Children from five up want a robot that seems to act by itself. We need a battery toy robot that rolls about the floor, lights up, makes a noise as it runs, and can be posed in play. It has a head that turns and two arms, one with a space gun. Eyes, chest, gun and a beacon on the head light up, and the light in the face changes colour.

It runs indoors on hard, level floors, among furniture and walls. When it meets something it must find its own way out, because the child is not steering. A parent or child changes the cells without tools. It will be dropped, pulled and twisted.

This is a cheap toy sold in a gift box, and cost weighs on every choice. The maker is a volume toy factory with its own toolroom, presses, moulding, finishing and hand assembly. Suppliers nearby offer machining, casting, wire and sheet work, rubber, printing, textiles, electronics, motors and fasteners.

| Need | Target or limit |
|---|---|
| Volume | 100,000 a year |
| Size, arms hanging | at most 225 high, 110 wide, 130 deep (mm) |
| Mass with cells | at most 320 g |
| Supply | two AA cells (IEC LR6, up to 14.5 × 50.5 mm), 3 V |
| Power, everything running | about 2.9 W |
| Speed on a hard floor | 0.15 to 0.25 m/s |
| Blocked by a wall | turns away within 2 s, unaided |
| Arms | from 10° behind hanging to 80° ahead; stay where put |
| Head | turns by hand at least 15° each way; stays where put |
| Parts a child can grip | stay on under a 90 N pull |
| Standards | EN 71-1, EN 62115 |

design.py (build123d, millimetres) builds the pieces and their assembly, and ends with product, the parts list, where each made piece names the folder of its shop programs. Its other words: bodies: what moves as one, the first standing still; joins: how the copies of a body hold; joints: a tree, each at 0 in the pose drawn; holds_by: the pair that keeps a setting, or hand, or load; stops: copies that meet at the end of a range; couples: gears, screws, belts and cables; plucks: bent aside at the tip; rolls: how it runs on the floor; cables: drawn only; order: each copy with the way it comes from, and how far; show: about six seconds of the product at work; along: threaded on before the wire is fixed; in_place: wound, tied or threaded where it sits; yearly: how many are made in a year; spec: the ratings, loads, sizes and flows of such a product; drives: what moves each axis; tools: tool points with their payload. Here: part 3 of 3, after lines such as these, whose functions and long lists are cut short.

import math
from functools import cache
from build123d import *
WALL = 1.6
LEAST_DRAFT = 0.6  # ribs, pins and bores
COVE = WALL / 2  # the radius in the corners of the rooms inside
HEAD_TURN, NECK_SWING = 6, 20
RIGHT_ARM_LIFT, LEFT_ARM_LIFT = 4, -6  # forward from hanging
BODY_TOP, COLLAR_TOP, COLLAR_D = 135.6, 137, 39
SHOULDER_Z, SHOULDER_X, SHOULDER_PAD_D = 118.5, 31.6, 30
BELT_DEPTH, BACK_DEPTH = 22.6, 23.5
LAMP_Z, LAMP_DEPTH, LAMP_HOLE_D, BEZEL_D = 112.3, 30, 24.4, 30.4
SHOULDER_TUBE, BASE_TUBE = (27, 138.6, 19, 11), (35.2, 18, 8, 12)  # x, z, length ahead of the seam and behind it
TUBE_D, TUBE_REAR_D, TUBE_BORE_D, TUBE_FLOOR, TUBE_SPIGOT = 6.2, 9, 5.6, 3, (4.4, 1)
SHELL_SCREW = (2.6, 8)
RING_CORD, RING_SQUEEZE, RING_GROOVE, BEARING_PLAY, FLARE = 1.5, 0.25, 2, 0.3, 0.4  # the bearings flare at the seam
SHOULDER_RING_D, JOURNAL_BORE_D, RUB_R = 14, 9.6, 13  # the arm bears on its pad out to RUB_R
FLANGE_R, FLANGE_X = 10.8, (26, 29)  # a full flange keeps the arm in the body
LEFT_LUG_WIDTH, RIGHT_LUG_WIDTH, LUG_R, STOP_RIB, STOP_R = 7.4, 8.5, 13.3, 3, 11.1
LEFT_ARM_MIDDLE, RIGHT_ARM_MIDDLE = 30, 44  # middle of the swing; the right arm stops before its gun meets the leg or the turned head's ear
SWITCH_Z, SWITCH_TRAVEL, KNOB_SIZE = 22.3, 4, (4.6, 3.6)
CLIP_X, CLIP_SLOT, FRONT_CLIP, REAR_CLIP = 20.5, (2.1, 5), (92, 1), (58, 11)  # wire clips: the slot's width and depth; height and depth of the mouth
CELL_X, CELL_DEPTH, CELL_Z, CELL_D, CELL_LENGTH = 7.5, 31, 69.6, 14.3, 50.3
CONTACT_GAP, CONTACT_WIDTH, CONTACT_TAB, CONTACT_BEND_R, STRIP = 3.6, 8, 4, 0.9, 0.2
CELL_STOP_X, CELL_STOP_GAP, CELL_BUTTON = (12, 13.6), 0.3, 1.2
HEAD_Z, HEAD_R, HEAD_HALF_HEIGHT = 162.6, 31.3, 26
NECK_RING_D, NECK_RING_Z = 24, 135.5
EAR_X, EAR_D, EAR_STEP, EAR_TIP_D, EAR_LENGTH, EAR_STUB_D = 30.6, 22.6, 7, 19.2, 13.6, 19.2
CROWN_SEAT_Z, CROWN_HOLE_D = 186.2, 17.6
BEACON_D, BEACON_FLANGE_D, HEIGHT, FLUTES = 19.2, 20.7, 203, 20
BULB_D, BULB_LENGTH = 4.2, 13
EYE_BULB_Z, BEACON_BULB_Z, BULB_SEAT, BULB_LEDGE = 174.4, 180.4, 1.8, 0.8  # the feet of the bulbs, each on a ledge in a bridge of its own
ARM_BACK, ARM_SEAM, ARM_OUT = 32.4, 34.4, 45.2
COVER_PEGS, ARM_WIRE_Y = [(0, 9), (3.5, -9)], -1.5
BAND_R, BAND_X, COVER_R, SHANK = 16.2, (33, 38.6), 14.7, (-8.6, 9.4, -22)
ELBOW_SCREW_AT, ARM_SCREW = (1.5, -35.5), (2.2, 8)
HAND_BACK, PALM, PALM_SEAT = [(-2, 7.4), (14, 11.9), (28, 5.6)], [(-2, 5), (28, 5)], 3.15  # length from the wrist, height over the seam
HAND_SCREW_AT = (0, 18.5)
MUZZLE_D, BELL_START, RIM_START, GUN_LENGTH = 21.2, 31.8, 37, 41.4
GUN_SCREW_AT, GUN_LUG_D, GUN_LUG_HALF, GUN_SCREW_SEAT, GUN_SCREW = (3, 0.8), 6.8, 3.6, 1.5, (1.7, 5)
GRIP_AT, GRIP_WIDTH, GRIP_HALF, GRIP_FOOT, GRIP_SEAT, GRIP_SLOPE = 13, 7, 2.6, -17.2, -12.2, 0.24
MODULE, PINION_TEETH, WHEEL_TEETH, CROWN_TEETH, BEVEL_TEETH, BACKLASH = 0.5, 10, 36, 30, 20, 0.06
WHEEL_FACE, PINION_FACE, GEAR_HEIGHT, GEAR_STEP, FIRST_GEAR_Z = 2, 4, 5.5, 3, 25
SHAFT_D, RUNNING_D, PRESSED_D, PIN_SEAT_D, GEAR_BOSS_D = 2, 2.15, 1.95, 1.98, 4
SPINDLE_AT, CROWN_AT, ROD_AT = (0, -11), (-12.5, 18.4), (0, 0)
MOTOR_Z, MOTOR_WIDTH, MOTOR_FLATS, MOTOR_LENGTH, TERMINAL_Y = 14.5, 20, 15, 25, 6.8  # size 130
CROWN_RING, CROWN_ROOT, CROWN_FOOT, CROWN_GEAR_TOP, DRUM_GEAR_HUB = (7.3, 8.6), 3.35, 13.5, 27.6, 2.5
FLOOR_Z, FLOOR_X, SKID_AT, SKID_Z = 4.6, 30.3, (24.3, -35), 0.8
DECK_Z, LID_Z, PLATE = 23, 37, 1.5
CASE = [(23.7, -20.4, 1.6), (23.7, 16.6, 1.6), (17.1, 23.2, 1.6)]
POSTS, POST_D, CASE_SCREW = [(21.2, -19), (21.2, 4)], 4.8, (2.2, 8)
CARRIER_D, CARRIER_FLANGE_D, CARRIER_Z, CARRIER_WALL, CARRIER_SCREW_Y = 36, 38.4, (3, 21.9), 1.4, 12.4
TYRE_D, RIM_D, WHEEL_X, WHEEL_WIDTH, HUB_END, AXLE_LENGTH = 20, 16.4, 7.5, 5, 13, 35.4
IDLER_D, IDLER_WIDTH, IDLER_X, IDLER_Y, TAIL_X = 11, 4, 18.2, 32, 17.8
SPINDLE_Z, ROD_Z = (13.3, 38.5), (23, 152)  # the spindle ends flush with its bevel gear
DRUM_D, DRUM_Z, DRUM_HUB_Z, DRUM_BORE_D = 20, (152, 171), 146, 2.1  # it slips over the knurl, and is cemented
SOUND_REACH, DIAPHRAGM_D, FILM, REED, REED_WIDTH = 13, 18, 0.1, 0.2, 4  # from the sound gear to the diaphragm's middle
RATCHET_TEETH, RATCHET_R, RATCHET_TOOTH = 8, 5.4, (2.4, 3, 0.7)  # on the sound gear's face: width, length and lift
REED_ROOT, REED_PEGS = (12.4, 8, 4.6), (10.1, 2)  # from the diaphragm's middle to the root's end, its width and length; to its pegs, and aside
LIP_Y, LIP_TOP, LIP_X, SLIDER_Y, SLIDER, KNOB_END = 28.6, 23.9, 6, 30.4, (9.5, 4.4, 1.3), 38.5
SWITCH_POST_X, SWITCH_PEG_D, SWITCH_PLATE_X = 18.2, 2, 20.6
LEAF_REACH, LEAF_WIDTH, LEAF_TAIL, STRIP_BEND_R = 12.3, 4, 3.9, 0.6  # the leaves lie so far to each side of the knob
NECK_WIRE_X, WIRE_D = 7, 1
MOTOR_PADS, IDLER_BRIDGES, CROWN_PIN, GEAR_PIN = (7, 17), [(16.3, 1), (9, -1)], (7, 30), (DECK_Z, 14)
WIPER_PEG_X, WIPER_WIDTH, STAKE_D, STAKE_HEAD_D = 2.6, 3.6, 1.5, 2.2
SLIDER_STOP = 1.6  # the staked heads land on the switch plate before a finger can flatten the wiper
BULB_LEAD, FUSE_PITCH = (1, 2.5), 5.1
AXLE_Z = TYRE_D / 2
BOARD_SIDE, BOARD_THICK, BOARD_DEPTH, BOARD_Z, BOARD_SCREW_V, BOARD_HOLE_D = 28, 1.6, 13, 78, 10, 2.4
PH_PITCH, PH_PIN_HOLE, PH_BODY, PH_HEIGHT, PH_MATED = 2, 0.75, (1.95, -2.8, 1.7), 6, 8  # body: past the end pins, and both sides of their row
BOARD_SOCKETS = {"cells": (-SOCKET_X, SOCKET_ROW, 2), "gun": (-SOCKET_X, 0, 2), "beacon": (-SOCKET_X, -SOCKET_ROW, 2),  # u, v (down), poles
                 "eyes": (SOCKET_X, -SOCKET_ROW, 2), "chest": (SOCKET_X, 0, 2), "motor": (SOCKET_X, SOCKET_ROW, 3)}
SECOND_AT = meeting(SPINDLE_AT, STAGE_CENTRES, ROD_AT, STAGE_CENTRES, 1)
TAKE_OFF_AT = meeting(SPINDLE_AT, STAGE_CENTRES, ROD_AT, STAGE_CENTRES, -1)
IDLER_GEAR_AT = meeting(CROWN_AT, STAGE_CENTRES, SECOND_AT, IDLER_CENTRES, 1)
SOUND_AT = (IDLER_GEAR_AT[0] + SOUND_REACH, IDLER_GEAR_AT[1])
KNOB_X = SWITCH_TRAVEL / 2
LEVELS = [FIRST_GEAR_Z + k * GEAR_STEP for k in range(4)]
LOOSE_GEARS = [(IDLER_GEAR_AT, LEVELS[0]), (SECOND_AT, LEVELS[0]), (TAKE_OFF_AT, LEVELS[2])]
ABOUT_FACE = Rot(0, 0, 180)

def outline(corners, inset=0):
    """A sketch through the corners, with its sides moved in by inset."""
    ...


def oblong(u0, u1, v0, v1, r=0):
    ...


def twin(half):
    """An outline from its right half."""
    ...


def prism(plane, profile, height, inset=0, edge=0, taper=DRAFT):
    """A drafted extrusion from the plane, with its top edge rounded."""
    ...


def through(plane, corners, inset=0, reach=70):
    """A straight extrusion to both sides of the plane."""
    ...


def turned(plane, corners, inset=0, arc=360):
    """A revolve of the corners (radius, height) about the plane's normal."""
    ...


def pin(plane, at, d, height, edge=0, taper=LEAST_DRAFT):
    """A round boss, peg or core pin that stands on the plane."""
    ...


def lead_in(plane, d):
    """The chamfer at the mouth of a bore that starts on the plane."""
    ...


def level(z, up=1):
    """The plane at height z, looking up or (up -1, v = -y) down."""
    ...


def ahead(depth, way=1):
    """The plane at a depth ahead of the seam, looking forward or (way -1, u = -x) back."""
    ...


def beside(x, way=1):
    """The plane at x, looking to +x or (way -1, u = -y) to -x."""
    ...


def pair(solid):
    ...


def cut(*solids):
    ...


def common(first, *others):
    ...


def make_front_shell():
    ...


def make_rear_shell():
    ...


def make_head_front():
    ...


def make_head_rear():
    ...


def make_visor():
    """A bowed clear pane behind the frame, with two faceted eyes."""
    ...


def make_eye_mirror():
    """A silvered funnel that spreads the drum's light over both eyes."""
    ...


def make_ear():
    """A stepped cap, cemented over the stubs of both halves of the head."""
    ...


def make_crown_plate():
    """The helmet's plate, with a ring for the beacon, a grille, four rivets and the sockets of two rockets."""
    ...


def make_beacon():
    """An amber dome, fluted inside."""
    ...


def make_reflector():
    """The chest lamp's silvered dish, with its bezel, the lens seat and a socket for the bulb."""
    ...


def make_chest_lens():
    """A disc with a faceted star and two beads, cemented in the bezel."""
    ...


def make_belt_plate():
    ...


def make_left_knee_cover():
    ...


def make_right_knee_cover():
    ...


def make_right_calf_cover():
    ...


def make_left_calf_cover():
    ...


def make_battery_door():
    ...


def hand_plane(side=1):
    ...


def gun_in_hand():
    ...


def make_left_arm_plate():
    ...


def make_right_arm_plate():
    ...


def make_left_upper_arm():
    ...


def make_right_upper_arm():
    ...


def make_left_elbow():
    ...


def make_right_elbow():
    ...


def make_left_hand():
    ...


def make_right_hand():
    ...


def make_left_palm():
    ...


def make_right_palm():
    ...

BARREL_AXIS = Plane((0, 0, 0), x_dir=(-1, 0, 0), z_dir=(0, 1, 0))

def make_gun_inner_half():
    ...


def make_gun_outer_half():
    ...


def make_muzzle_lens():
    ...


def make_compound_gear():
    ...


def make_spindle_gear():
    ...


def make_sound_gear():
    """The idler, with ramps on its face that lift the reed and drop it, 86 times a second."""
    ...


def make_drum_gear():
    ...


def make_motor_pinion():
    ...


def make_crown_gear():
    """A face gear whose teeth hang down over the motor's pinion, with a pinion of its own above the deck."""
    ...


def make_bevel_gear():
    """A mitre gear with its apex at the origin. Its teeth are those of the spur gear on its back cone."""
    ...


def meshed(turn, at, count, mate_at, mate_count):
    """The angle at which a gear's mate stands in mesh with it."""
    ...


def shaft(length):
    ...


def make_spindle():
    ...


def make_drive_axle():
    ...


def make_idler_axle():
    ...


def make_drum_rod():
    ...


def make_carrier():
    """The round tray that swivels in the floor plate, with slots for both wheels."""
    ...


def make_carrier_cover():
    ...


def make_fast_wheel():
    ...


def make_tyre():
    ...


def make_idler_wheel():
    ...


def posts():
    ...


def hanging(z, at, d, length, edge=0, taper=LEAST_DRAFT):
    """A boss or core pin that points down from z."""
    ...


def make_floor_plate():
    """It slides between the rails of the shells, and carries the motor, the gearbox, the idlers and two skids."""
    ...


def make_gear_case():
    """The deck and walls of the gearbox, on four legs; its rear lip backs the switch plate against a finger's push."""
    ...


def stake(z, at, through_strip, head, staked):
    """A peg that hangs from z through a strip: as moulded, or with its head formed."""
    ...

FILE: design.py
def gear_lid(staked):
    """It holds the tops of the shafts, the diaphragm within a rim, and the reed on two staked pegs."""
    top = LID_Z + PLATE
    with BuildPart() as part:
        add(prism(level(LID_Z), twin(CASE), PLATE, taper=0))
        for at, z in [*[(at, z + GEAR_HEIGHT) for at, z in LOOSE_GEARS], (CROWN_AT, CROWN_GEAR_TOP)]:
            add(hanging(LID_Z, at, GEAR_BOSS_D + 0.1, LID_Z - z - 0.15))
            cut(hanging(LID_Z + 0.15, at, SHAFT_D + 0.08, LID_Z - z, taper=-LEAST_DRAFT))
        add(pin(level(top), SOUND_AT, DIAPHRAGM_D + 2.4, 0.6, taper=0))
        cut(pin(level(top), SOUND_AT, DIAPHRAGM_D + 0.2, 1, taper=0), hanging(top, SOUND_AT, DIAPHRAGM_D - 3.4, PLATE, taper=0))
        for side in (1, -1):
            add(stake(LID_Z, (SOUND_AT[0] + REED_PEGS[0], SOUND_AT[1] + side * REED_PEGS[1]), REED, 0.8, staked))
        for at in (SPINDLE_AT, ROD_AT):
            cut(hanging(top, at, RUNNING_D, PLATE, taper=0))
        for at in posts()[2:]:
            cut(hanging(top, at, CASE_SCREW[0] + 0.2, PLATE, taper=0))
    return part.part


def make_gear_lid():
    return gear_lid(True)


def make_diaphragm():
    with BuildPart() as part:
        Cylinder(DIAPHRAGM_D / 2, FILM, align=(Align.CENTER, Align.CENTER, Align.MIN))
    return part.part


def make_colour_drum():
    r, (low, top) = DRUM_D / 2, DRUM_Z
    with BuildPart() as part:
        add(turned(Plane.XY, [(0, DRUM_HUB_Z), (2.3, DRUM_HUB_Z), (2.4, low), (r - 0.33, low, 1.2), (r, top), (r - 1.2, top), (r - 1.5, low + 1.3), (0, low + 1.3)]))
        cut(pin(level(DRUM_HUB_Z), (0, 0), DRUM_BORE_D, ROD_Z[1] - DRUM_HUB_Z, taper=0), lead_in(level(DRUM_HUB_Z), DRUM_BORE_D))
    return part.part


def switch_knob(staked):
    """Drawn with its slider on z = 0 and the knob along z. Its two pegs are staked over the wiper."""
    half, high, thick = SLIDER
    with BuildPart() as part:
        add(through(Plane.YZ, twin([(high / 2, 0), (high / 2, thick, COVE)]), reach=half))  # it runs along the cove in the heel
        add(prism(level(thick - COVE), oblong(-KNOB_SIZE[0] / 2, KNOB_SIZE[0] / 2, -KNOB_SIZE[1] / 2, KNOB_SIZE[1] / 2, 1), KNOB_END - SLIDER_Y - thick + COVE, edge=0.8))
        cut(prism(Plane.XY, oblong(-1.1, 1.1, -0.65, 0.65), 5.5))
        for x in (-WIPER_PEG_X, WIPER_PEG_X):
            add(stake(0, (x, 0), STRIP, SLIDER_STOP - STRIP, staked))
    return part.part


def make_switch_knob():
    return switch_knob(True)


def make_switch_plate():
    """It keeps the knob in the heel, and carries the two fixed leaves flush in their beds."""
    half = SLIDER[1] / 2
    bed = [(LIP_Y - STRIP, 19), (LIP_Y - STRIP, LIP_TOP, STRIP_BEND_R), (LIP_Y - 3, LIP_TOP), (LIP_Y - 3, 26), (LIP_Y + 1, 26), (LIP_Y + 1, 19)]
    with BuildPart() as part:
        add(prism(ahead(PLATE - LIP_Y, -1), oblong(-SWITCH_PLATE_X, SWITCH_PLATE_X, SWITCH_Z - half, SWITCH_Z + half, 0.5), PLATE, taper=0))
        cut(*pair(pin(ahead(-LIP_Y), (SWITCH_POST_X, SWITCH_Z), SWITCH_PEG_D + 0.1, PLATE, taper=0)))
        for side in (1, -1):
            cut(prism(beside(KNOB_X + side * LEAF_REACH - LEAF_WIDTH / 2 - 0.05), bed, LEAF_WIDTH + 0.1, taper=0))
    return part.part


# ---- Junction board
def pole_places(poles):
    return [PH_PITCH * (k - (poles - 1) / 2) for k in range(poles)]


def make_junction_board():
    with BuildPart() as part:
        add(prism(Plane.XY, oblong(-BOARD_SIDE / 2, BOARD_SIDE / 2, -BOARD_SIDE / 2, BOARD_SIDE / 2), BOARD_THICK, taper=0))
        with Locations((0, BOARD_SCREW_V), (0, -BOARD_SCREW_V)):
            Hole(BOARD_HOLE_D / 2)
        with Locations(*[(u + x, v) for u, v, poles in BOARD_SOCKETS.values() for x in pole_places(poles)]):
            Hole(PH_PIN_HOLE / 2)
    return part.part


# ---- Stamped strips. Each is a flat outline along x, with bends (x, angle) across it.
def k_factor(r, t):
    return 0.43 if r < 3.5 * t else 0.5


def allowance(angle, r, t):
    return math.radians(abs(angle)) * (r + k_factor(r, t) * t)


def bends_after(runs, r, t):
    """The bend lines and the flat length of a strip, from straights and angles by turns."""
    x, bends = runs[0], []
    for angle, straight in zip(runs[1::2], runs[2::2]):
        bends.append((x + allowance(angle, r, t) / 2, angle))
        x += allowance(angle, r, t) + straight
    return bends, x


def folded(flat, bends, t, r, holes=()):
    with BuildSketch() as blank:
        add(outline(flat))
        for at, d in holes:
            with Locations(at):
                Circle(d / 2, mode=Mode.SUBTRACT)
    sheet = prism(Plane.XY, blank.sketch, t, taper=0)
    place, start = Location(), -1
    with BuildPart() as part:
        for x, angle in [*bends, (99, 0)]:
            zone = allowance(angle, r, t)
            leg = common(sheet, through(Plane.XY, oblong(start, x - zone / 2, -50, 50)))
            add(place * leg)
            if angle:
                hinge = (x - zone / 2, 0, t + r if angle > 0 else -r)
                for end in leg.faces().filter_by(Axis.X).group_by(Axis.X)[-1]:
                    add(place * Solid.revolve(end, abs(angle), Axis(hinge, (0, -math.copysign(1, angle), 0))))
                place = place * Pos(hinge) * Rot(0, -angle, 0) * Pos(-hinge[0] - zone, 0, -hinge[2])
            start = x + zone / 2
    return part.part


CONTACT_ROOT = 5.6  # the tab, behind the bay's floor and through it
CONTACT_FREE, WIPER_FREE, REED_FREE = 17, 4.5, 6  # degrees that the contacts' kick, the wiper's arms and the reed's finger are bent further than they sit
CONTACT_BENDS, CONTACT_LENGTH = bends_after([CONTACT_ROOT + 12.4, 180, 0.5, -15, 5.2, 45, 1.2], CONTACT_BEND_R, STRIP)  # fold, kick toward the cell, tip


def contact_side(y, way):
    """One edge of a contact's tab."""
    return [(0, y + way * CONTACT_TAB / 2), (CONTACT_ROOT, y + way * CONTACT_TAB / 2)]


def finger(y):
    return [(CONTACT_LENGTH, y - CONTACT_WIDTH / 2), (CONTACT_LENGTH, y + CONTACT_WIDTH / 2)]


CONTACT_FLAT = [*contact_side(0, -1), (CONTACT_ROOT, -CONTACT_WIDTH / 2), *finger(0), (CONTACT_ROOT, CONTACT_WIDTH / 2), *contact_side(0, 1)[::-1]]
BRIDGE_FLAT = [*contact_side(-CELL_X, -1), (CONTACT_ROOT, -CELL_X - CONTACT_WIDTH / 2), *finger(-CELL_X), (CONTACT_ROOT + 3, -CELL_X + CONTACT_WIDTH / 2),
               (CONTACT_ROOT + 3, CELL_X - CONTACT_WIDTH / 2), *finger(CELL_X), (CONTACT_ROOT, CELL_X + CONTACT_WIDTH / 2), *contact_side(CELL_X, 1)[::-1],
               *contact_side(CELL_X, -1), *contact_side(-CELL_X, 1)[::-1]]
WIPER_BENDS, WIPER_LENGTH = bends_after([4.2, 11.5, 8, -40, 1.2], STRIP_BEND_R, STRIP)  # from its middle, to each side
WIPER_FLAT, WIPER_HOLES = oblong(-WIPER_LENGTH, WIPER_LENGTH, -WIPER_WIDTH / 2, WIPER_WIDTH / 2), [((x, 0), STAKE_D + 0.1) for x in (-WIPER_PEG_X, WIPER_PEG_X)]
LEAF_BENDS, LEAF_LENGTH = bends_after([LEAF_TAIL, -90, 3.2], STRIP_BEND_R, STRIP)
LEAF_FLAT = oblong(0, LEAF_LENGTH, -LEAF_WIDTH / 2, LEAF_WIDTH / 2)
# The reed rises from its root to a crest that is cemented to the diaphragm's middle, and falls to the sound gear's face.
REED_BEND_R = 4 * REED
REED_BENDS, REED_LENGTH = bends_after([5.3, 15, 5.56, -15, 2.5, -62, 12.3], REED_BEND_R, REED)
REED_EDGE = [(0, REED_ROOT[1] / 2), (REED_ROOT[2], REED_ROOT[1] / 2), (REED_ROOT[2], REED_WIDTH / 2), (REED_LENGTH - 6, REED_WIDTH / 2), (REED_LENGTH, 0.3)]
REED_FLAT = [(x, -y) for x, y in REED_EDGE] + REED_EDGE[::-1]
REED_HOLES = [((REED_ROOT[0] - REED_PEGS[0], side * REED_PEGS[1]), STAKE_D + 0.1) for side in (1, -1)]


def contact_blank(flat):
    return folded(flat, CONTACT_BENDS, STRIP, CONTACT_BEND_R)


def fitted_contact(flat, *tabs):
    """A contact whose tabs are bent over behind the bay's floor."""
    bends, _ = bends_after([WALL - STRIP_BEND_R, 90, 0], STRIP_BEND_R, STRIP)
    tab = folded(oblong(0, CONTACT_ROOT, -CONTACT_TAB / 2, CONTACT_TAB / 2), bends, STRIP, STRIP_BEND_R)
    with BuildPart() as part:
        add(contact_blank(flat))
        cut(through(Plane.XY, oblong(-1, CONTACT_ROOT, -20, 20), reach=STRIP))
        add([Pos(CONTACT_ROOT, y) * ABOUT_FACE * tab for y in tabs])
    return part.part


def make_cell_contact():
    return fitted_contact(CONTACT_FLAT, 0)


def make_cell_bridge():
    return fitted_contact(BRIDGE_FLAT, -CELL_X, CELL_X)


def make_switch_wiper():
    """A bow that bridges both leaves; no wire moves with it."""
    with BuildPart() as part:
        add(pair(folded(oblong(0, WIPER_LENGTH, -WIPER_WIDTH / 2, WIPER_WIDTH / 2), WIPER_BENDS, STRIP, STRIP_BEND_R, WIPER_HOLES)))
    return part.part


def make_switch_leaf():
    return folded(LEAF_FLAT, LEAF_BENDS, STRIP, STRIP_BEND_R)


def make_sound_reed():
    return folded(REED_FLAT, REED_BENDS, REED, REED_BEND_R, REED_HOLES)


# ---- Bought parts
def make_motor():
    with BuildPart() as part:
        with BuildSketch():
            Circle(MOTOR_WIDTH / 2)
            Rectangle(MOTOR_WIDTH + 1, MOTOR_FLATS, mode=Mode.INTERSECT)
        extrude(amount=-MOTOR_LENGTH)
        add([pin(Plane.XY, (0, 0), 6, 1.6, taper=0), hanging(-MOTOR_LENGTH, (0, 0), 10, 2, taper=0)])
        add(pair(prism(level(-MOTOR_LENGTH, -1), oblong(TERMINAL_Y - 0.15, TERMINAL_Y + 0.15, -1, 1), 2.6, taper=0)))  # solder tags
        cut(hanging(1.6, (0, 0), SHAFT_D + 0.06, MOTOR_LENGTH + 1.6, taper=0))
    return part.part


def make_motor_shaft():
    with BuildPart() as part:
        add(hanging(9.5, (0, 0), SHAFT_D, MOTOR_LENGTH + 9.45, taper=0))
    return part.part


def make_capacitor():
    """A ceramic disc whose leads lie on the motor's tags."""
    lead = TERMINAL_Y + 0.4
    with BuildPart() as part:
        add(pin(level(-0.9), (0, 7.2), 4, 1.8, edge=0.5, taper=0))
        add(pin(beside(-lead - 0.25), (7.2, 0), 0.5, 2 * lead + 0.5, taper=0))
        add(pair(pin(Plane((lead, 7.2, 0), z_dir=(0, -1, 0)), (0, 0), 0.5, 8, taper=0)))
    return part.part


def make_fuse():
    """A resettable fuse. Its cranked leads end on y = 0, and keep its body off the wall."""
    with BuildPart() as part:
        add(prism(ahead(1.5), oblong(-4.4, 4.4, 6, 16, 1.5), 2.4, taper=0))
        for x in (-FUSE_PITCH / 2, FUSE_PITCH / 2):
            add([pin(Plane.XY, (x, 0), 0.5, 4.4, taper=0), pin(ahead(0), (x, 4), 0.48, 2.7, taper=0), pin(level(3.6), (x, -2.7), 0.5, 3, taper=0)])
    return part.part


def make_motor_fuse():
    """A resettable chip fuse of size 1812, flat on the junction board."""
    with BuildPart() as part:
        add(prism(Plane.XY, oblong(-2.3, 2.3, -1.6, 1.6), 0.7, taper=0))
    return part.part


def make_bulb():
    r = BULB_D / 2
    with BuildPart() as part:
        add(turned(Plane.XY, [(0, 0), (r, 0, 0.5), (r, BULB_LENGTH - 2.6, 2), (0.5, BULB_LENGTH - 0.9), (0.3, BULB_LENGTH), (0, BULB_LENGTH)]))
        add(pair(hanging(0, (BULB_LEAD[0], 0), 0.4, BULB_LEAD[1], taper=0)))
    return part.part


def make_cell():
    with BuildPart() as part:
        add(turned(Plane.XY, [(0, 0), (CELL_D / 2, 0, 0.5), (CELL_D / 2, CELL_LENGTH - CELL_BUTTON, 0.5), (2.55, CELL_LENGTH - CELL_BUTTON), (2.55, CELL_LENGTH), (0, CELL_LENGTH)]))
    return part.part


def ph_outline(poles):
    past, v0, v1 = PH_BODY
    return oblong(pole_places(poles)[0] - past, pole_places(poles)[-1] + past, v0, v1)


def ph_plug(poles):
    """A JST PH housing with its key, as mated; its origin is its socket's."""
    with BuildPart() as part:
        add(prism(level(1.5), ph_outline(poles), PH_HEIGHT - 1.5, 0.5, taper=0))
        add(prism(level(2.5), oblong(-0.5, 0.5, 0, PH_BODY[2]), PH_HEIGHT - 2.5, taper=0))
        add(prism(level(PH_HEIGHT), ph_outline(poles), PH_MATED - PH_HEIGHT, taper=0))
    return part.part


def ph_socket(poles):
    """A JST PH top-entry header, standing on the board."""
    with BuildPart() as part:
        add(prism(Plane.XY, ph_outline(poles), PH_HEIGHT, taper=0))
        cut(ph_plug(poles))
        add([hanging(0, (x, 0), PH_PIN_HOLE - 0.1, 3.4, taper=0) for x in pole_places(poles)])
    return part.part


def o_ring(bore):
    with BuildPart() as part:
        Torus((bore + RING_CORD) / 2, RING_CORD / 2)
    return part.part


def tapping_screw(d, length):
    """A pan head screw with a cross recess."""
    head, high = 0.95 * d, 0.83 * d
    with BuildPart() as part:
        add(turned(Plane.XY, [(0, -length), (0.1 * d, -length), (d / 2, 0.8 * d - length), (d / 2, 0), (head, 0), (head, 0.55 * high), (0.67 * head, high), (0, high)]))
        with PolarLocations(0, 2, 0, 180):
            add(prism(level(high, -1), oblong(-0.5 * d, 0.5 * d, -0.25, 0.25), 0.6 * high, taper=0), mode=Mode.SUBTRACT)
    return part.part


# ---- Places
def facing(origin, z_dir, x_dir=None):
    return Plane(origin, x_dir=x_dir, z_dir=z_dir).location


X, Y, Z = Vector(1, 0, 0), Vector(0, 1, 0), Vector(0, 0, 1)
TURN_OVER = Rot(0, 180, 0)
HEAD = Rot(0, 0, HEAD_TURN)
LEFT_ARM = Pos(0, 0, SHOULDER_Z) * Rot(-LEFT_ARM_LIFT, 0, 0)
RIGHT_ARM = Pos(0, 0, SHOULDER_Z) * Rot(-RIGHT_ARM_LIFT, 0, 0)
LEFT_HAND, RIGHT_HAND = LEFT_ARM * hand_plane(1).location, RIGHT_ARM * hand_plane(-1).location
GUN = RIGHT_HAND * TURN_OVER * gun_in_hand()
LAMP = facing((0, -LAMP_DEPTH, LAMP_Z), -Y, X)
CHEST_BULB = LAMP * Pos(0, 0, 0.3 - BULB_LENGTH)
EYE_BULB, BEACON_BULB = HEAD * facing((0, 0, EYE_BULB_Z), -Z, Y), HEAD * facing((0, 0, BEACON_BULB_Z), Z, Y)
GUN_BULB = GUN * Pos(0, GUN_LENGTH - 3.4 - BULB_LENGTH, 0) * BARREL_AXIS.location
MOTOR = facing((0, CROWN_AT[1], MOTOR_Z), -X, -Y)
AXLE = Pos(*SPINDLE_AT, AXLE_Z)
BOARD = facing((0, -BOARD_DEPTH, BOARD_Z), Y, X)
SOCKET_PLACES = {name: BOARD * Pos(u, v, BOARD_THICK) for name, (u, v, _) in BOARD_SOCKETS.items()}
IDLER_TURN = meshed(0, CROWN_AT, PINION_TEETH, IDLER_GEAR_AT, WHEEL_TEETH)
RATCHET_PHASE = -IDLER_TURN - 180 / RATCHET_TEETH - 2  # the reed has just dropped off a ramp
SECOND_TURN = meshed(IDLER_TURN, IDLER_GEAR_AT, WHEEL_TEETH, SECOND_AT, WHEEL_TEETH)
SPINDLE_TURN = meshed(SECOND_TURN, SECOND_AT, PINION_TEETH, SPINDLE_AT, WHEEL_TEETH)
TAKE_OFF_TURN = meshed(SPINDLE_TURN, SPINDLE_AT, PINION_TEETH, TAKE_OFF_AT, WHEEL_TEETH)
DRUM_TURN = meshed(TAKE_OFF_TURN, TAKE_OFF_AT, PINION_TEETH, ROD_AT, WHEEL_TEETH)
CONTACT_Y = BACK_DEPTH - CONTACT_ROOT
FUSE = Pos(CELL_X + FUSE_PITCH / 2, BACK_DEPTH - WALL - STRIP - 0.25, CELL_Z - CONTACT_GAP + 1.2)

if __name__ == "__main__":
    ear, gear, bevel, tyre, idler, bulb, cell = make_ear(), make_compound_gear(), make_bevel_gear(), make_tyre(), make_idler_wheel(), make_bulb(), make_cell()
    contact, leaf, ring, gear_pin, wheel = make_cell_contact(), make_switch_leaf(), o_ring(SHOULDER_RING_D), shaft(GEAR_PIN[1]), make_fast_wheel()
    socket, plug, two_poles = ph_socket(2), ph_plug(2), [place for name, place in SOCKET_PLACES.items() if name != "motor"]
    shell_screw, small_screw = tapping_screw(*SHELL_SCREW), tapping_screw(*CASE_SCREW)
    assembly = Compound(children=[
        make_front_shell(),  # Front shell-1
        ABOUT_FACE * make_rear_shell(),  # Rear shell-1
        *[facing((side * x, TUBE_FLOOR, z), Y) * shell_screw for x, z, *_ in (SHOULDER_TUBE, BASE_TUBE) for side in (1, -1)],  # Shell screw
        ABOUT_FACE * make_battery_door(),  # Battery door-1
        LAMP * make_reflector(),  # Reflector-1
        LAMP * Pos(0, 0, 0.8) * make_chest_lens(),  # Chest lens-1
        make_belt_plate(),  # Belt plate-1
        make_left_knee_cover(),  # Left knee cover-1
        make_right_knee_cover(),  # Right knee cover-1
        ABOUT_FACE * make_left_calf_cover(),  # Left calf cover-1
        ABOUT_FACE * make_right_calf_cover(),  # Right calf cover-1
        HEAD * make_head_front(),  # Head front-1
        HEAD * ABOUT_FACE * make_head_rear(),  # Head rear-1
        HEAD * make_visor(),  # Visor-1
        HEAD * make_eye_mirror(),  # Eye mirror-1
        *[HEAD * facing((side * EAR_X, 0, HEAD_Z), X * side) * ear for side in (1, -1)],  # Ear
        Pos(0, 0, NECK_RING_Z) * o_ring(NECK_RING_D),  # Neck ring-1
        HEAD * make_crown_plate(),  # Crown plate-1
        HEAD * Pos(0, 0, CROWN_SEAT_Z) * make_beacon(),  # Beacon-1
        LEFT_ARM * make_left_arm_plate(),  # Left arm plate-1
        LEFT_ARM * make_left_upper_arm(),  # Left upper arm-1
        LEFT_ARM * make_left_elbow(),  # Left elbow-1
        LEFT_HAND * make_left_hand(),  # Left hand-1
        LEFT_HAND * TURN_OVER * make_left_palm(),  # Left palm-1
        RIGHT_ARM * make_right_arm_plate(),  # Right arm plate-1
        RIGHT_ARM * make_right_upper_arm(),  # Right upper arm-1
        RIGHT_ARM * make_right_elbow(),  # Right elbow-1
        RIGHT_HAND * make_right_hand(),  # Right hand-1
        RIGHT_HAND * TURN_OVER * make_right_palm(),  # Right palm-1
        *[arm * facing((side * (ARM_BACK + 0.5), *ELBOW_SCREW_AT), X * -side) * small_screw for arm, side in ((LEFT_ARM, 1), (RIGHT_ARM, -1))],  # Arm screw
        *[hand * TURN_OVER * Pos(*HAND_SCREW_AT, PALM_SEAT) * small_screw for hand in (LEFT_HAND, RIGHT_HAND)],  # Arm screw
        *[facing((side * (FLANGE_X[1] + RING_GROOVE / 2), 0, SHOULDER_Z), X) * ring for side in (1, -1)],  # Friction ring
        GUN * make_gun_inner_half(),  # Gun inner half-1
        GUN * TURN_OVER * make_gun_outer_half(),  # Gun outer half-1
        GUN * Pos(*GUN_SCREW_AT, GUN_SCREW_SEAT) * tapping_screw(*GUN_SCREW),  # Gun screw-1
        GUN * Pos(0, GUN_LENGTH - 2.7, 0) * BARREL_AXIS.location * make_muzzle_lens(),  # Muzzle lens-1
        *[place * bulb for place in (EYE_BULB, CHEST_BULB, GUN_BULB, BEACON_BULB)],  # Bulb
        make_floor_plate(),  # Floor plate-1
        make_gear_case(),  # Gear case-1
        make_gear_lid(),  # Gear lid-1
        *[facing((*at, FLOOR_Z), -Z) * small_screw for at in posts()],  # Case screw
        *[Pos(*at, LID_Z + PLATE) * small_screw for at in posts()[2:]],  # Case screw
        MOTOR * make_motor(),  # Motor-1
        MOTOR * make_motor_shaft(),  # Motor shaft-1
        MOTOR * Pos(0, 0, -MOTOR_LENGTH - 1.3) * make_capacitor(),  # Capacitor-1
        MOTOR * Pos(0, 0, 2.2) * Rot(0, 0, 90) * make_motor_pinion(),  # Motor pinion-1
        Pos(*CROWN_AT, CROWN_PIN[0]) * shaft(CROWN_PIN[1]),  # Crown pin-1
        Pos(*CROWN_AT) * make_crown_gear(),  # Crown gear-1
        *[Pos(*at, GEAR_PIN[0]) * gear_pin for at, _ in LOOSE_GEARS],  # Gear pin
        Pos(*IDLER_GEAR_AT, LEVELS[0]) * Rot(0, 0, IDLER_TURN) * make_sound_gear(),  # Sound gear-1
        *[Pos(*at, z) * Rot(0, 0, turn) * gear for (at, z), turn in zip(LOOSE_GEARS[1:], (SECOND_TURN, TAKE_OFF_TURN))],  # Compound gear
        Pos(*SPINDLE_AT, SPINDLE_Z[0]) * make_spindle(),  # Spindle-1
        Pos(*SPINDLE_AT, LEVELS[1]) * Rot(0, 0, SPINDLE_TURN) * make_spindle_gear(),  # Spindle gear-1
        AXLE * bevel,  # Bevel gear-1
        Pos(*SPINDLE_AT) * make_carrier(),  # Carrier-1
        Pos(*SPINDLE_AT) * make_carrier_cover(),  # Carrier cover-1
        *[facing((0, SPINDLE_AT[1] + side * CARRIER_SCREW_Y, AXLE_Z - PLATE), -Z) * small_screw for side in (1, -1)],  # Carrier screw
        AXLE * facing((-AXLE_LENGTH / 2, 0, 0), X) * make_drive_axle(),  # Drive axle-1
        AXLE * facing((0, 0, 0), X, Z) * Rot(0, 0, 180 / BEVEL_TEETH) * bevel,  # Bevel gear-2
        *[AXLE * facing((side * WHEEL_X, 0, 0), X * side) * wheel for side in (1, -1)],  # Fast wheel
        *[AXLE * facing((side * WHEEL_X, 0, 0), X * side) * tyre for side in (1, -1)],  # Tyre
        facing((-IDLER_X - IDLER_WIDTH, IDLER_Y, IDLER_D / 2), X) * make_idler_axle(),  # Idler axle-1
        *[facing((side * IDLER_X, IDLER_Y, IDLER_D / 2), X * side) * idler for side in (1, -1)],  # Idler wheel
        Pos(*ROD_AT, ROD_Z[0]) * make_drum_rod(),  # Drum rod-1
        Pos(*ROD_AT, LEVELS[3]) * Rot(0, 0, DRUM_TURN) * make_drum_gear(),  # Drum gear-1
        make_colour_drum(),  # Colour drum-1
        Pos(*SOUND_AT, LID_Z + PLATE) * make_diaphragm(),  # Diaphragm-1
        facing((SOUND_AT[0] + REED_ROOT[0], SOUND_AT[1], LID_Z - REED), Z, -X) * make_sound_reed(),  # Sound reed-1
        facing((KNOB_X, SLIDER_Y, SWITCH_Z), Y, X) * make_switch_knob(),  # Switch knob-1
        facing((KNOB_X, SLIDER_Y, SWITCH_Z), -Y, X) * make_switch_wiper(),  # Switch wiper-1
        make_switch_plate(),  # Switch plate-1
        *[facing((KNOB_X + side * LEAF_REACH, LIP_Y - LEAF_TAIL - STRIP_BEND_R - STRIP, LIP_TOP), Z, Y) * leaf for side in (1, -1)],  # Switch leaf
        *[facing((side * CELL_X, CONTACT_Y, CELL_Z - CONTACT_GAP), Z, Y) * contact for side in (1, -1)],  # Cell contact
        facing((0, CONTACT_Y, CELL_Z + CELL_LENGTH + CONTACT_GAP), -Z, Y) * make_cell_bridge(),  # Cell bridge-1
        FUSE * make_fuse(),  # Fuse-1
        BOARD * make_junction_board(),  # Junction board-1
        BOARD * Pos(0, 0, BOARD_THICK) * make_motor_fuse(),  # Motor fuse-1
        *[BOARD * Pos(0, side * BOARD_SCREW_V, BOARD_THICK) * small_screw for side in (1, -1)],  # Board screw
        *[place * socket for place in two_poles],  # Lead socket
        *[place * plug for place in two_poles],  # Lead plug
        SOCKET_PLACES["motor"] * ph_socket(3),  # Motor socket-1
        SOCKET_PLACES["motor"] * ph_plug(3),  # Motor plug-1
        facing((CELL_X, CELL_DEPTH, CELL_Z + CELL_LENGTH), -Z) * cell,  # Cell-1
        facing((-CELL_X, CELL_DEPTH, CELL_Z), Z) * cell,  # Cell-2
    ])


# ---- The product
def made(material, finish, *names, **more):
    return {name: {"folder": name.lower().replace(" ", "_"), "material": material, "finish": finish, **more} for name in names}


def copies(name, *numbers):
    return [f"{name}-{n}" for n in numbers]


def one(*names):
    return [f"{name}-1" for name in names]


def spot(place, *point):
    return list((place * Pos(*point)).position)


def way(place, direction):
    return list((place * Pos(direction)).position - place.position)


def put(names, source=None, travel=30):
    return {"put": [names] if isinstance(names, str) else names, **({"from": list(source), "travel": travel} if source else {})}


def upright_hinge(name, at, z, on="body"):
    return {"name": name, "type": "hinge", "on": on, "moves": name, "at": [*at, z], "axis": [0, 0, 1]}


def level_hinge(name, on, y, z):
    return {"name": name, "type": "hinge", "on": on, "moves": name, "at": [0, y, z], "axis": [1, 0, 0]}


def arm_range(middle, lug_width):
    """The angles at which an arm's lugs meet the ribs of the shells."""
    swing = round(90 - math.degrees(math.asin(lug_width / 2 / math.hypot(STOP_R, STOP_RIB / 2)) + math.atan(STOP_RIB / 2 / STOP_R)), 1)
    return [middle - swing, middle + swing]


ARMS = [("Left", 1, arm_range(LEFT_ARM_MIDDLE - LEFT_ARM_LIFT, LEFT_LUG_WIDTH)), ("Right", -1, arm_range(RIGHT_ARM_MIDDLE - RIGHT_ARM_LIFT, RIGHT_LUG_WIDTH))]
ARM_PIECES = ("arm plate", "upper arm", "elbow", "hand", "palm")


def arm_steps(name, side, number):
    inside, outside = X * -side, X * side
    return {"group": f"{name.lower()} arm", "steps": [
        put(f"{name} arm plate-1"), {"put": [f"Friction ring-{number}"], "in_place": "opened"},  # stretched over the flange
        put(f"{name} elbow-1", outside), put(f"Arm screw-{number}", inside), put(f"{name} upper arm-1", outside),
        put(f"{name} palm-1", inside), *([put("@gun", outside)] if side < 0 else []), put(f"{name} hand-1", outside), put(f"Arm screw-{number + 2}", inside)]}


def wire(colour, *stations):
    """A stranded lead through (body, point) stations."""
    points = [Vector(p) for _, p in stations]
    runs = [(b - a).normalized() for a, b in zip(points, points[1:])]
    ways = [(a + b).normalized() for a, b in zip(runs[:1] + runs, runs + runs[-1:])]
    return {"d": WIRE_D, "finish": f"{colour} plastic", "through": [[body, list(p), list(w)] for (body, _), p, w in zip(stations, points, ways)]}


def on(body, *points, place=Location()):
    return [(body, spot(place, *p)) for p in points]


def lead(place, side):
    return spot(place, side * BULB_LEAD[0], 0, -BULB_LEAD[1])


def from_plug(name, side, reach=4):
    """The first stations of a wire that leaves the plus (side 1) or minus pole of a plug, and turns away from the drum's rod."""
    u, _, poles = BOARD_SOCKETS[name]
    x, out = pole_places(poles)[0] * side, math.copysign(1, u)
    return on("body", (x, -0.5, PH_MATED), (x + 1.5 * out, -0.5 + 0.6 * side, PH_MATED + reach), (6 * out, -1.5 + 0.6 * side, PH_MATED + reach), place=SOCKET_PLACES[name])


def in_clip(wall, side, row, clip=FRONT_CLIP, shell=-1):
    """A wire's way up through a clip on the wall at +x (1) or -x; each pair lies in a row of its own."""
    z, mouth = clip
    return on("body", *[(wall * CLIP_X + side * WIRE_D / 2, shell * (mouth + CLIP_SLOT[1] - 0.6 - 1.1 * row), z + rise) for rise in (-4, -1, 1, 4)])


def head_wire(colour, side, name, wall, bulb):
    apart, z = side * 0.6, spot(bulb, 0, 0, -BULB_LEAD[1])[2]
    return wire(colour, *from_plug(name, side), *in_clip(wall, side, 1), *on("body", (wall * 15 + apart, 1, 104), (wall * 9 + apart, 4, 116)),
                *on("head", (wall * NECK_WIRE_X + apart, 0, 129), (wall * NECK_WIRE_X + apart, 0, 138), (wall * 13, apart, 150), (wall * 14, apart, 166),
                    (wall * 11, apart, z - 1.5), (wall * 5, side * BULB_LEAD[0], z), place=HEAD), ("head", lead(bulb, side)))

def chest_wire(colour, side):
    return wire(colour, *from_plug("chest", side), *in_clip(1, side, 0), *on("body", (14, -6, 105 + side), (6, -8, LAMP_Z + 0.6 * side), (1.5 + side, -11, LAMP_Z + 0.4 * side)),
                ("body", lead(CHEST_BULB, side)))


def cell_lead(side):
    """From the back to its plug, in a loop that lets the back lie 60 away while it is plugged in."""
    apart = side * 0.6
    return [*in_clip(-1, side, 1, REAR_CLIP, 1), *on("body", (-19 + apart, 17, 78), (-17 + apart, 17, 100), (-16 + apart, 12.5, 105), (-16 + apart, 8, 100), (-18 + apart, 6, 78)),
            *from_plug("cells", side)[::-1]]


def gun_wire(colour, side):
    apart, x = side * 0.6, -ARM_SEAM - 3
    return wire(colour, *from_plug("gun", side), *in_clip(-1, side, 0), *on("body", (-17, -7 + apart, 104), (-15, -5 + apart, 113), (-20, apart, 118)),
                *on("right arm", (-FLANGE_X[0], apart, 0), (-ARM_SEAM, apart, 0), (-ARM_SEAM - 5, ARM_WIRE_Y + apart, -5), (x - 1, ARM_WIRE_Y + apart, -15), (x, ARM_WIRE_Y + apart, SHANK[2]),
                    (x, -5 + apart, -35), place=RIGHT_ARM),
                *on("right arm", (apart, 0, -2), (0.5 + apart, 9, -2), (3 + apart / 2, 14 - apart, -1), place=RIGHT_HAND * TURN_OVER),
                *on("right arm", (GRIP_FOOT, GRIP_AT + apart, -0.7), (-7, GRIP_AT + apart, 0), (-2 + apart, 15.4 - apart, 0), (-apart, 19.8, 0), place=GUN),
                ("right arm", lead(GUN_BULB, side)))


PLUS = spot(FUSE, FUSE_PITCH / 2, -0.4, 0.5)
MINUS = (-CELL_X, BACK_DEPTH - WALL - STRIP - 0.3, CELL_Z - CONTACT_GAP + 2.6)
LEAF_TAGS = [(KNOB_X + side * LEAF_REACH, LIP_Y - LEAF_TAIL, LIP_TOP + STRIP + 0.5) for side in (1, -1)]
MOTOR_TAGS = [spot(MOTOR, side * TERMINAL_Y, 0.6, -MOTOR_LENGTH - 2.4) for side in (-1, 1)]
SOCKETS_ON_BOARD, PLUGS = [copies(f"Lead {part}", 1, 2, 3, 4, 5) + [f"Motor {part}-1"] for part in ("socket", "plug")]

product = {
    "name": "3366 battery toy robot",
    "yearly": 100000,
    "pieces": {
        **made("ABS", "black plastic", "Front shell", "Rear shell", "Battery door", "Head front", "Head rear", "Left upper arm", "Right upper arm", "Left hand", "Right hand",
               "Left palm", "Right palm", "Floor plate", "Carrier", "Carrier cover"),
        **made("ABS", "gold", "Ear", "Crown plate", "Belt plate", "Left knee cover", "Right knee cover", "Left calf cover", "Right calf cover", "Left arm plate",
               "Right arm plate", "Left elbow", "Right elbow", "Gun inner half", "Gun outer half"),
        **made("ABS", "chrome", "Reflector", "Eye mirror"),
        **made("ABS", "#d8d2b8 plastic", "Gear case", "Switch plate"),
        **made("ABS", "#d8d2b8 plastic", "Gear lid", set=True),
        **made("ABS", "#d02a1e plastic", "Switch knob", set=True),
        **made("PS", "clear", "Visor", "Chest lens", "Colour drum"),  # the drum is then printed with green and magenta fields
        **made("PS", "#f09a00 translucent plastic", "Beacon"),
        **made("PS", "#e6dc14 translucent plastic", "Muzzle lens"),
        **made("acetal (POM)", "white plastic", "Compound gear", "Sound gear", "Spindle gear", "Drum gear", "Bevel gear", "Crown gear"),
        **made("PA6", "#efe8d0 plastic", "Motor pinion"),
        **made("PP", "dark grey plastic", "Fast wheel", "Idler wheel"),
        **made("rubber NR", "black rubber", "Tyre"),
        **made("FR4", "green plastic", "Junction board"),
        **made("cold-heading steel C10C", "zinc steel", "Spindle", "Drive axle", "Idler axle", "Drum rod"),
        **made("phosphor bronze", "phosphor bronze", "Cell contact", "Cell bridge", flexible=True, set=True),
        **made("phosphor bronze", "phosphor bronze", "Switch wiper", flexible=True),
        **made("phosphor bronze", "phosphor bronze", "Switch leaf"),
        **made("stainless spring steel 301", "stainless steel", "Sound reed", flexible=True),
        **made("PET", "clear", "Diaphragm", flexible=True),
        "Shell screw": {"bought": "TAPPING %gx%g" % SHELL_SCREW},
        **{name: {"bought": "TAPPING %gx%g" % CASE_SCREW} for name in ("Arm screw", "Case screw", "Carrier screw", "Board screw")},
        "Gun screw": {"bought": "TAPPING %gx%g" % GUN_SCREW},
        "Friction ring": {"bought": f"ORING {SHOULDER_RING_D}x{RING_CORD}"},
        "Neck ring": {"bought": f"ORING {NECK_RING_D}x{RING_CORD}"},
        "Crown pin": {"bought": f"ISO2338 {SHAFT_D}x{CROWN_PIN[1]}"},
        "Gear pin": {"bought": f"ISO2338 {SHAFT_D}x{GEAR_PIN[1]}"},
        "Motor": {"bought": "brushed DC motor, size 130, knurled shaft, 3 V 0.45 A, 7000 rpm at 0.6 mN m", "finish": "zinc steel", "material": "steel", "grams": 17},
        "Motor shaft": {"bought": "brushed DC motor, size 130, knurled shaft, 3 V 0.45 A, 7000 rpm at 0.6 mN m", "finish": "steel", "material": "steel", "grams": 0.85},
        "Capacitor": {"bought": "ceramic disc capacitor 100 nF 50 V", "finish": "#c8782a plastic", "material": "ceramic", "grams": 0.2},
        "Bulb": {"bought": "miniature bulb 3 V 0.4 W with insulated flying leads", "finish": "clear", "material": "glass", "grams": 0.3},
        "Motor fuse": {"bought": "resettable PTC chip fuse, size 1812, 0.5 A hold, 1 A trip, at most 0.5 ohm", "finish": "dark grey plastic", "material": "plastic", "grams": 0.05},
        "Fuse": {"bought": "radial resettable PTC fuse, 1.1 A hold, 2.2 A trip, leads 5.1 apart", "finish": "#d9a520 plastic", "material": "plastic", "grams": 0.4},
        **{f"{name} socket": {"bought": f"JST B{poles}B-PH-K header, 2 A", "finish": "white plastic", "material": "plastic", "grams": 0.1} for name, poles in (("Lead", 2), ("Motor", 3))},
        **{f"{name} plug": {"bought": f"JST PHR-{poles} plug with crimp contacts, 2 A", "finish": "white plastic", "material": "plastic", "grams": 0.1} for name, poles in (("Lead", 2), ("Motor", 3))},
        "Cell": {"bought": "CELL AA", "grams": 23},  # alkaline
    },
    "bodies": {
        "body": one("Front shell"),
        "head": one("Head front", "Head rear", "Visor", "Eye mirror", "Neck ring", "Crown plate", "Beacon") + copies("Ear", 1, 2) + copies("Bulb", 1, 4),
        "left arm": one(*[f"Left {piece}" for piece in ARM_PIECES]) + copies("Arm screw", 1, 3) + ["Friction ring-1"],
        "right arm": one(*[f"Right {piece}" for piece in ARM_PIECES], "Gun inner half", "Gun outer half", "Gun screw", "Muzzle lens") + copies("Arm screw", 2, 4) + ["Bulb-3", "Friction ring-2"],
        "switch": one("Switch knob", "Switch wiper"),
        "rotor": one("Motor shaft", "Motor pinion"),
        "crown gear": one("Crown gear"),
        "sound gear": ["Sound gear-1"],
        "second gear": ["Compound gear-1"],
        "take-off gear": ["Compound gear-2"],
        "spindle": one("Spindle", "Spindle gear", "Bevel gear"),
        "carrier": one("Carrier", "Carrier cover") + copies("Carrier screw", 1, 2),
        "drive axle": ["Drive axle-1", "Bevel gear-2"] + copies("Fast wheel", 1, 2) + copies("Tyre", 1, 2),
        "idler axle": one("Idler axle") + copies("Idler wheel", 1, 2),
        "colour drum": one("Drum rod", "Drum gear", "Colour drum"),
    },
    "joins": [
        *[[name, "Front shell-1", "glue"] for name in one("Reflector", "Belt plate", "Left knee cover", "Right knee cover")],
        *[[name, "Rear shell-1", "glue"] for name in one("Left calf cover", "Right calf cover")],
        ["Chest lens-1", "Reflector-1", "glue"], ["Bulb-2", "Reflector-1", "glue"],
        ["Visor-1", "Head front-1", "glue"], ["Eye mirror-1", "Visor-1", "glue"],
        *[[name, "Head front-1", "glue"] for name in copies("Bulb", 1, 4) + one("Head rear", "Crown plate")], ["Beacon-1", "Crown plate-1", "glue"],
        *[[ear, half, "glue"] for ear in copies("Ear", 1, 2) for half in one("Head front", "Head rear")],
        *[[f"{name} {a}-1", f"{name} {b}-1", "glue"] for name, *_ in ARMS for a, b in (("elbow", "arm plate"), ("upper arm", "arm plate"), ("upper arm", "elbow"))],
        *[[name, "Gun outer half-1", "glue"] for name in ("Bulb-3", "Muzzle lens-1", "Gun inner half-1")],
        ["Battery door-1", "Rear shell-1", "snap"], *[[name, "Rear shell-1", "stake"] for name in one("Cell bridge") + copies("Cell contact", 1, 2)],
        ["Switch knob-1", "Switch wiper-1", "stake"], *[[name, "Switch plate-1", "glue"] for name in copies("Switch leaf", 1, 2) + ["Rear shell-1"]],
        ["Gear lid-1", "Sound reed-1", "stake"], ["Diaphragm-1", "Gear lid-1", "glue"], ["Sound reed-1", "Diaphragm-1", "glue"],
        *[[name, "Junction board-1", "solder"] for name in SOCKETS_ON_BOARD], *[[plug, socket, "press"] for plug, socket in zip(PLUGS, SOCKETS_ON_BOARD)],
        ["Motor fuse-1", "Junction board-1", "solder"], ["Capacitor-1", "Motor-1", "solder"], ["Fuse-1", "Cell contact-1", "solder"], ["Motor pinion-1", "Motor shaft-1", "press"],
        ["Crown pin-1", "Floor plate-1", "press"], *[[name, "Gear case-1", "press"] for name in copies("Gear pin", 1, 2, 3)],  # the lid holds their tops
        ["Spindle gear-1", "Spindle-1", "press"], ["Bevel gear-1", "Spindle-1", "press"],
        ["Bevel gear-2", "Drive axle-1", "press"], *[[name, "Drive axle-1", "press"] for name in copies("Fast wheel", 1, 2)],
        ["Tyre-1", "Fast wheel-1", "press"], ["Tyre-2", "Fast wheel-2", "press"],  # stretched on
        *[[name, "Idler axle-1", "press"] for name in copies("Idler wheel", 1, 2)],
        ["Drum gear-1", "Drum rod-1", "press"], ["Colour drum-1", "Drum rod-1", "glue"],
    ],
    "joints": [
        {**upright_hinge("head", (0, 0), COLLAR_TOP), "name": "neck", "range": [-NECK_SWING - HEAD_TURN, NECK_SWING - HEAD_TURN], "holds_by": ["Neck ring-1", "Rear shell-1"]},
        *[{"name": f"{name.lower()} shoulder", "type": "hinge", "on": "body", "moves": f"{name.lower()} arm", "at": [side * SHOULDER_X, 0, SHOULDER_Z], "axis": [-1, 0, 0],
           "range": ends, "holds_by": [f"Friction ring-{number}", "Rear shell-1"]} for number, (name, side, ends) in enumerate(ARMS, 1)],
        {"name": "switch", "type": "slide", "on": "body", "moves": "switch", "at": [KNOB_X, SLIDER_Y, SWITCH_Z], "axis": [1, 0, 0], "range": [-SWITCH_TRAVEL, 0],
         "holds_by": ["Switch wiper-1", "Switch leaf-1"]},
        level_hinge("rotor", "body", CROWN_AT[1], MOTOR_Z),
        upright_hinge("crown gear", CROWN_AT, DECK_Z),
        *[upright_hinge(name, at, z) for name, (at, z) in zip(("sound gear", "second gear", "take-off gear"), LOOSE_GEARS)],
        upright_hinge("spindle", SPINDLE_AT, LEVELS[1]),
        upright_hinge("carrier", SPINDLE_AT, CARRIER_Z[1], "spindle"),
        level_hinge("drive axle", "carrier", SPINDLE_AT[1], AXLE_Z),
        level_hinge("idler axle", "body", IDLER_Y, IDLER_D / 2),
        upright_hinge("colour drum", ROD_AT, LEVELS[3]),
    ],
    "stops": [
        *[{"joint": "neck", "at": side * NECK_SWING - HEAD_TURN, "between": ["Head front-1", "Front shell-1"]} for side in (1, -1)],
        *[{"joint": f"{name.lower()} shoulder", "at": end, "between": [f"{name} arm plate-1", "Front shell-1"]} for name, _, ends in ARMS for end in ends],
        *[{"joint": "switch", "at": at, "between": ["Switch knob-1", "Rear shell-1"]} for at in (-SWITCH_TRAVEL, 0)],
    ],
    "couples": [
        {"follows": "second gear", "drive": "spindle", "ratio": -WHEEL_TEETH / PINION_TEETH, "between": ["Compound gear-1", "Spindle gear-1"]},
        {"follows": "sound gear", "drive": "second gear", "ratio": -1, "between": ["Sound gear-1", "Compound gear-1"]},
        {"follows": "crown gear", "drive": "sound gear", "ratio": -WHEEL_TEETH / PINION_TEETH, "between": ["Crown gear-1", "Sound gear-1"]},
        {"follows": "rotor", "drive": "crown gear", "ratio": -CROWN_TEETH / PINION_TEETH, "between": ["Motor pinion-1", "Crown gear-1"]},
        {"follows": "take-off gear", "drive": "spindle", "ratio": -PINION_TEETH / WHEEL_TEETH, "between": ["Compound gear-2", "Spindle gear-1"]},
        {"follows": "colour drum", "drive": "take-off gear", "ratio": -PINION_TEETH / WHEEL_TEETH, "between": ["Drum gear-1", "Compound gear-2"]},
        {"follows": "drive axle", "drive": "carrier", "ratio": 1, "between": ["Bevel gear-2", "Bevel gear-1"]},
    ],
    "plucks": [["Sound reed-1", "Sound gear-1"]],
    "drives": [{"joint": "spindle", "by": ["Motor-1", "Motor shaft-1"], "rated": 0.014, "peak": 0.05, "speed": 1080, "brake": False}],
    "tools": [{"on": "Muzzle lens-1", "at": spot(GUN, 0, GUN_LENGTH, 0), "payload_kg": 0}],  # the gun; it carries nothing
    "rolls": {"along": [0, -1, 0], "wheels": [["drive axle", "Tyre-1"], ["drive axle", "Tyre-2"], ["idler axle", "Idler wheel-1"]], "driven_by": "drive axle"},
    # One rail: 3 V from two AA cells in series, 0.97 A in all (motor 0.45 A, four bulbs 0.13 A each). Plus goes through the 1.1 A fuse,
    # which guards against a short, to one leaf of the switch, over the wiper to the other, and with minus to the junction board.
    # From there a plugged pair goes to each bulb (eyes, beacon, chest, gun) and to the motor. The motor's socket has three poles, so that
    # no other takes its plug, and on the board a resettable fuse of its own: 0.5 A hold, 1 A trip. At a full 3 V a stalled motor draws 1 A or more through it.
    # The switch is the only stop; there is no sensor. Clips on the shells take the pull of head, arm and back off the plugs.
    # The bulbs are cemented in for the toy's life. The leaves get their wires before they are cemented.
    "cables": [
        wire("red", *on("body", PLUS, (16, 17, 66)), *in_clip(1, 0, 1, REAR_CLIP, 1)[::-1], *on("body", (20.3, 21.4, 42), (20.3, 21.8, 31), (18.4, 24, 25.8), LEAF_TAGS[0])),
        wire("red", *on("body", LEAF_TAGS[1], (-17, 24.6, 25.6), (-20.3, 21.8, 31), (-20.3, 21.4, 42)), *cell_lead(1)),
        wire("blue", *on("body", MINUS, (-10, 17, 63), (-13, 14, 53), (-18, 13.5, 51)), *cell_lead(-1)),
        wire("red", *on("body", MOTOR_TAGS[0], (28.2, 25.4, 20), (26.6, 24.4, 23.2), (23.4, 21.8, 24), (22, 20.2, 30), (21.9, 20, 41), (19, 10, 49), (16, 3, 62)), *from_plug("motor", 1)[::-1]),
        wire("blue", *on("body", MOTOR_TAGS[1], (28.6, 12.4, 20), (27.4, 14, 23.3), (24.7, 16.4, 23.7), (23.1, 18.8, 27), (22.9, 18.8, 41), (20.2, 9.6, 49), (17.2, 3, 62)), *from_plug("motor", -1)[::-1]),
        *[way_to_bulb for colour, side in (("red", 1), ("blue", -1))
          for way_to_bulb in (head_wire(colour, side, "eyes", 1, EYE_BULB), head_wire(colour, side, "beacon", -1, BEACON_BULB), chest_wire(colour, side), gun_wire(colour, side))],
    ],
    "order": [
        *[{"group": f"wheel {n}", "steps": [put(f"Fast wheel-{n}"), put(f"Tyre-{n}", X * side)]} for n, side in ((1, 1), (2, -1))],
        {"group": "axle", "steps": [put("Drive axle-1"), put("Bevel gear-2", X), put("@wheel 1", X), put("@wheel 2", -X)]},
        {"group": "idler", "steps": [put("Idler axle-1"), put("Idler wheel-1", X)]},
        {"group": "spindle", "steps": [put("Spindle-1"), put("Bevel gear-1", -Z), put("Carrier cover-1", Z)]},
        {"group": "motor", "steps": [put(one("Motor", "Motor shaft")), put("Motor pinion-1", -X), put("Capacitor-1", X)]},
        {"group": "rod", "steps": [put("Drum rod-1"), put("Drum gear-1", -Z)]},
        {"group": "lid", "steps": [put("Gear lid-1"), put("Sound reed-1", -Z), put("Diaphragm-1", Z)]},
        {"group": "floor", "steps": [put("Floor plate-1"), put("@idler", X, 60), put("Idler wheel-2", -X), put("Crown pin-1", Z), put("@motor", Z), put("Crown gear-1", Z, 40)]},
        # The spindle gear is pressed on while the carrier is still open: the spindle's end stands on an anvil, and the ram stops on its top.
        {"group": "drive", "steps": [
            put("Gear case-1"), put(copies("Gear pin", 1, 2, 3), Z), put("Sound gear-1", Z), put("Compound gear-1", Z), put("@spindle", -Z, 40), put("Spindle gear-1", Z),
            put("@axle", -Z), put("Carrier-1", -Z), put(copies("Carrier screw", 1, 2), -Z), put("@floor", -Z, 50), put(copies("Case screw", 1, 2, 3, 4), -Z),
            put("Compound gear-2", Z), put("@rod", Z), put("@lid", Z, 140), put(copies("Case screw", 5, 6), Z), put("Colour drum-1", Z)]},
        {"group": "gun", "steps": [put("Gun outer half-1"), put(["Bulb-3", "Muzzle lens-1"], X), put("Gun inner half-1", X), put("Gun screw-1", X)]},
        arm_steps("Left", 1, 1), arm_steps("Right", -1, 2),
        {"group": "face", "steps": [put("Head front-1"), put("Visor-1", way(HEAD, Y), 40), put("Eye mirror-1", way(HEAD, Y), 40), put(copies("Bulb", 1, 4), way(HEAD, Y))]},
        {"group": "chest lamp", "steps": [put("Reflector-1"), put("Bulb-2", Y), put("Chest lens-1", -Y)]},
        {"group": "board", "steps": [put("Junction board-1"), put("Motor fuse-1", Y), put(SOCKETS_ON_BOARD, Y)]},
        {"group": "knob", "steps": [put("Switch knob-1"), put("Switch wiper-1", -Y)]},
        {"group": "leaves", "steps": [put("Switch plate-1"), put(copies("Switch leaf", 1, 2), Z)]},
        {"group": "back", "steps": [put("Rear shell-1"), put(one("Left calf cover", "Right calf cover"), Y), put(one("Cell bridge") + copies("Cell contact", 1, 2), Y),
                                    put("Fuse-1", -Y), put("@knob", -Y, 50), put("@leaves", -Y, 50)]},
        # Drive and face lie in one jig; the face comes in with its bulb above the drum, and is then drawn down the rod.
        {"group": "head and drive", "steps": [
            put("@drive"), {"put": ["@face"], "path": [[0, 0, DRUM_Z[1] + 0.5 - EYE_BULB_Z + BULB_LENGTH], way(HEAD, Y * -60)]}, put("Head rear-1", way(HEAD, Y), 50),
            put("Ear-1", way(HEAD, X)), put("Ear-2", way(HEAD, -X)), put("Beacon-1", Z), put("Crown plate-1", Z),
            {"put": ["Neck ring-1"], "in_place": "opened"}]},  # it waits on the rod, and is then stretched over the flange
        put("Front shell-1"), put("@chest lamp", -Y), put(one("Belt plate", "Left knee cover", "Right knee cover"), -Y), put("@board", Y), put(copies("Board screw", 1, 2), Y),
        put("@head and drive", Y, 100), put("@left arm", Y, 60), {"put": ["@right arm"], "path": [[0, LUG_R, 0], [-40, 0, 0]]}, put(PLUGS, Y),
        put("@back", Y, 60), put(copies("Shell screw", 1, 2, 3, 4), Y), put(copies("Cell", 1, 2), Y), put("Battery door-1", Y),
    ],
    "show": [
        {"light": True, "seconds": 0.2},
        {"move": {"right shoulder": 55, "left shoulder": 60}, "seconds": 0.9},
        {"move": {"spindle": -900, "carrier": 900, "neck": -24}, "seconds": 1.7, "steady": True},
        {"move": {"spindle": -1260, "neck": 12, "left shoulder": -10}, "seconds": 1.1, "steady": True},
        {"move": {"spindle": -1800, "carrier": 1440, "right shoulder": 20, "neck": 0}, "seconds": 1.6, "steady": True},
        {"move": {"switch": -SWITCH_TRAVEL}, "seconds": 0.3},
        {"light": False, "seconds": 0.2},
    ],
    "spec": {"size": [None, None, HEIGHT], "grams": 265, "volts": 3, "watts": 2.9},
}
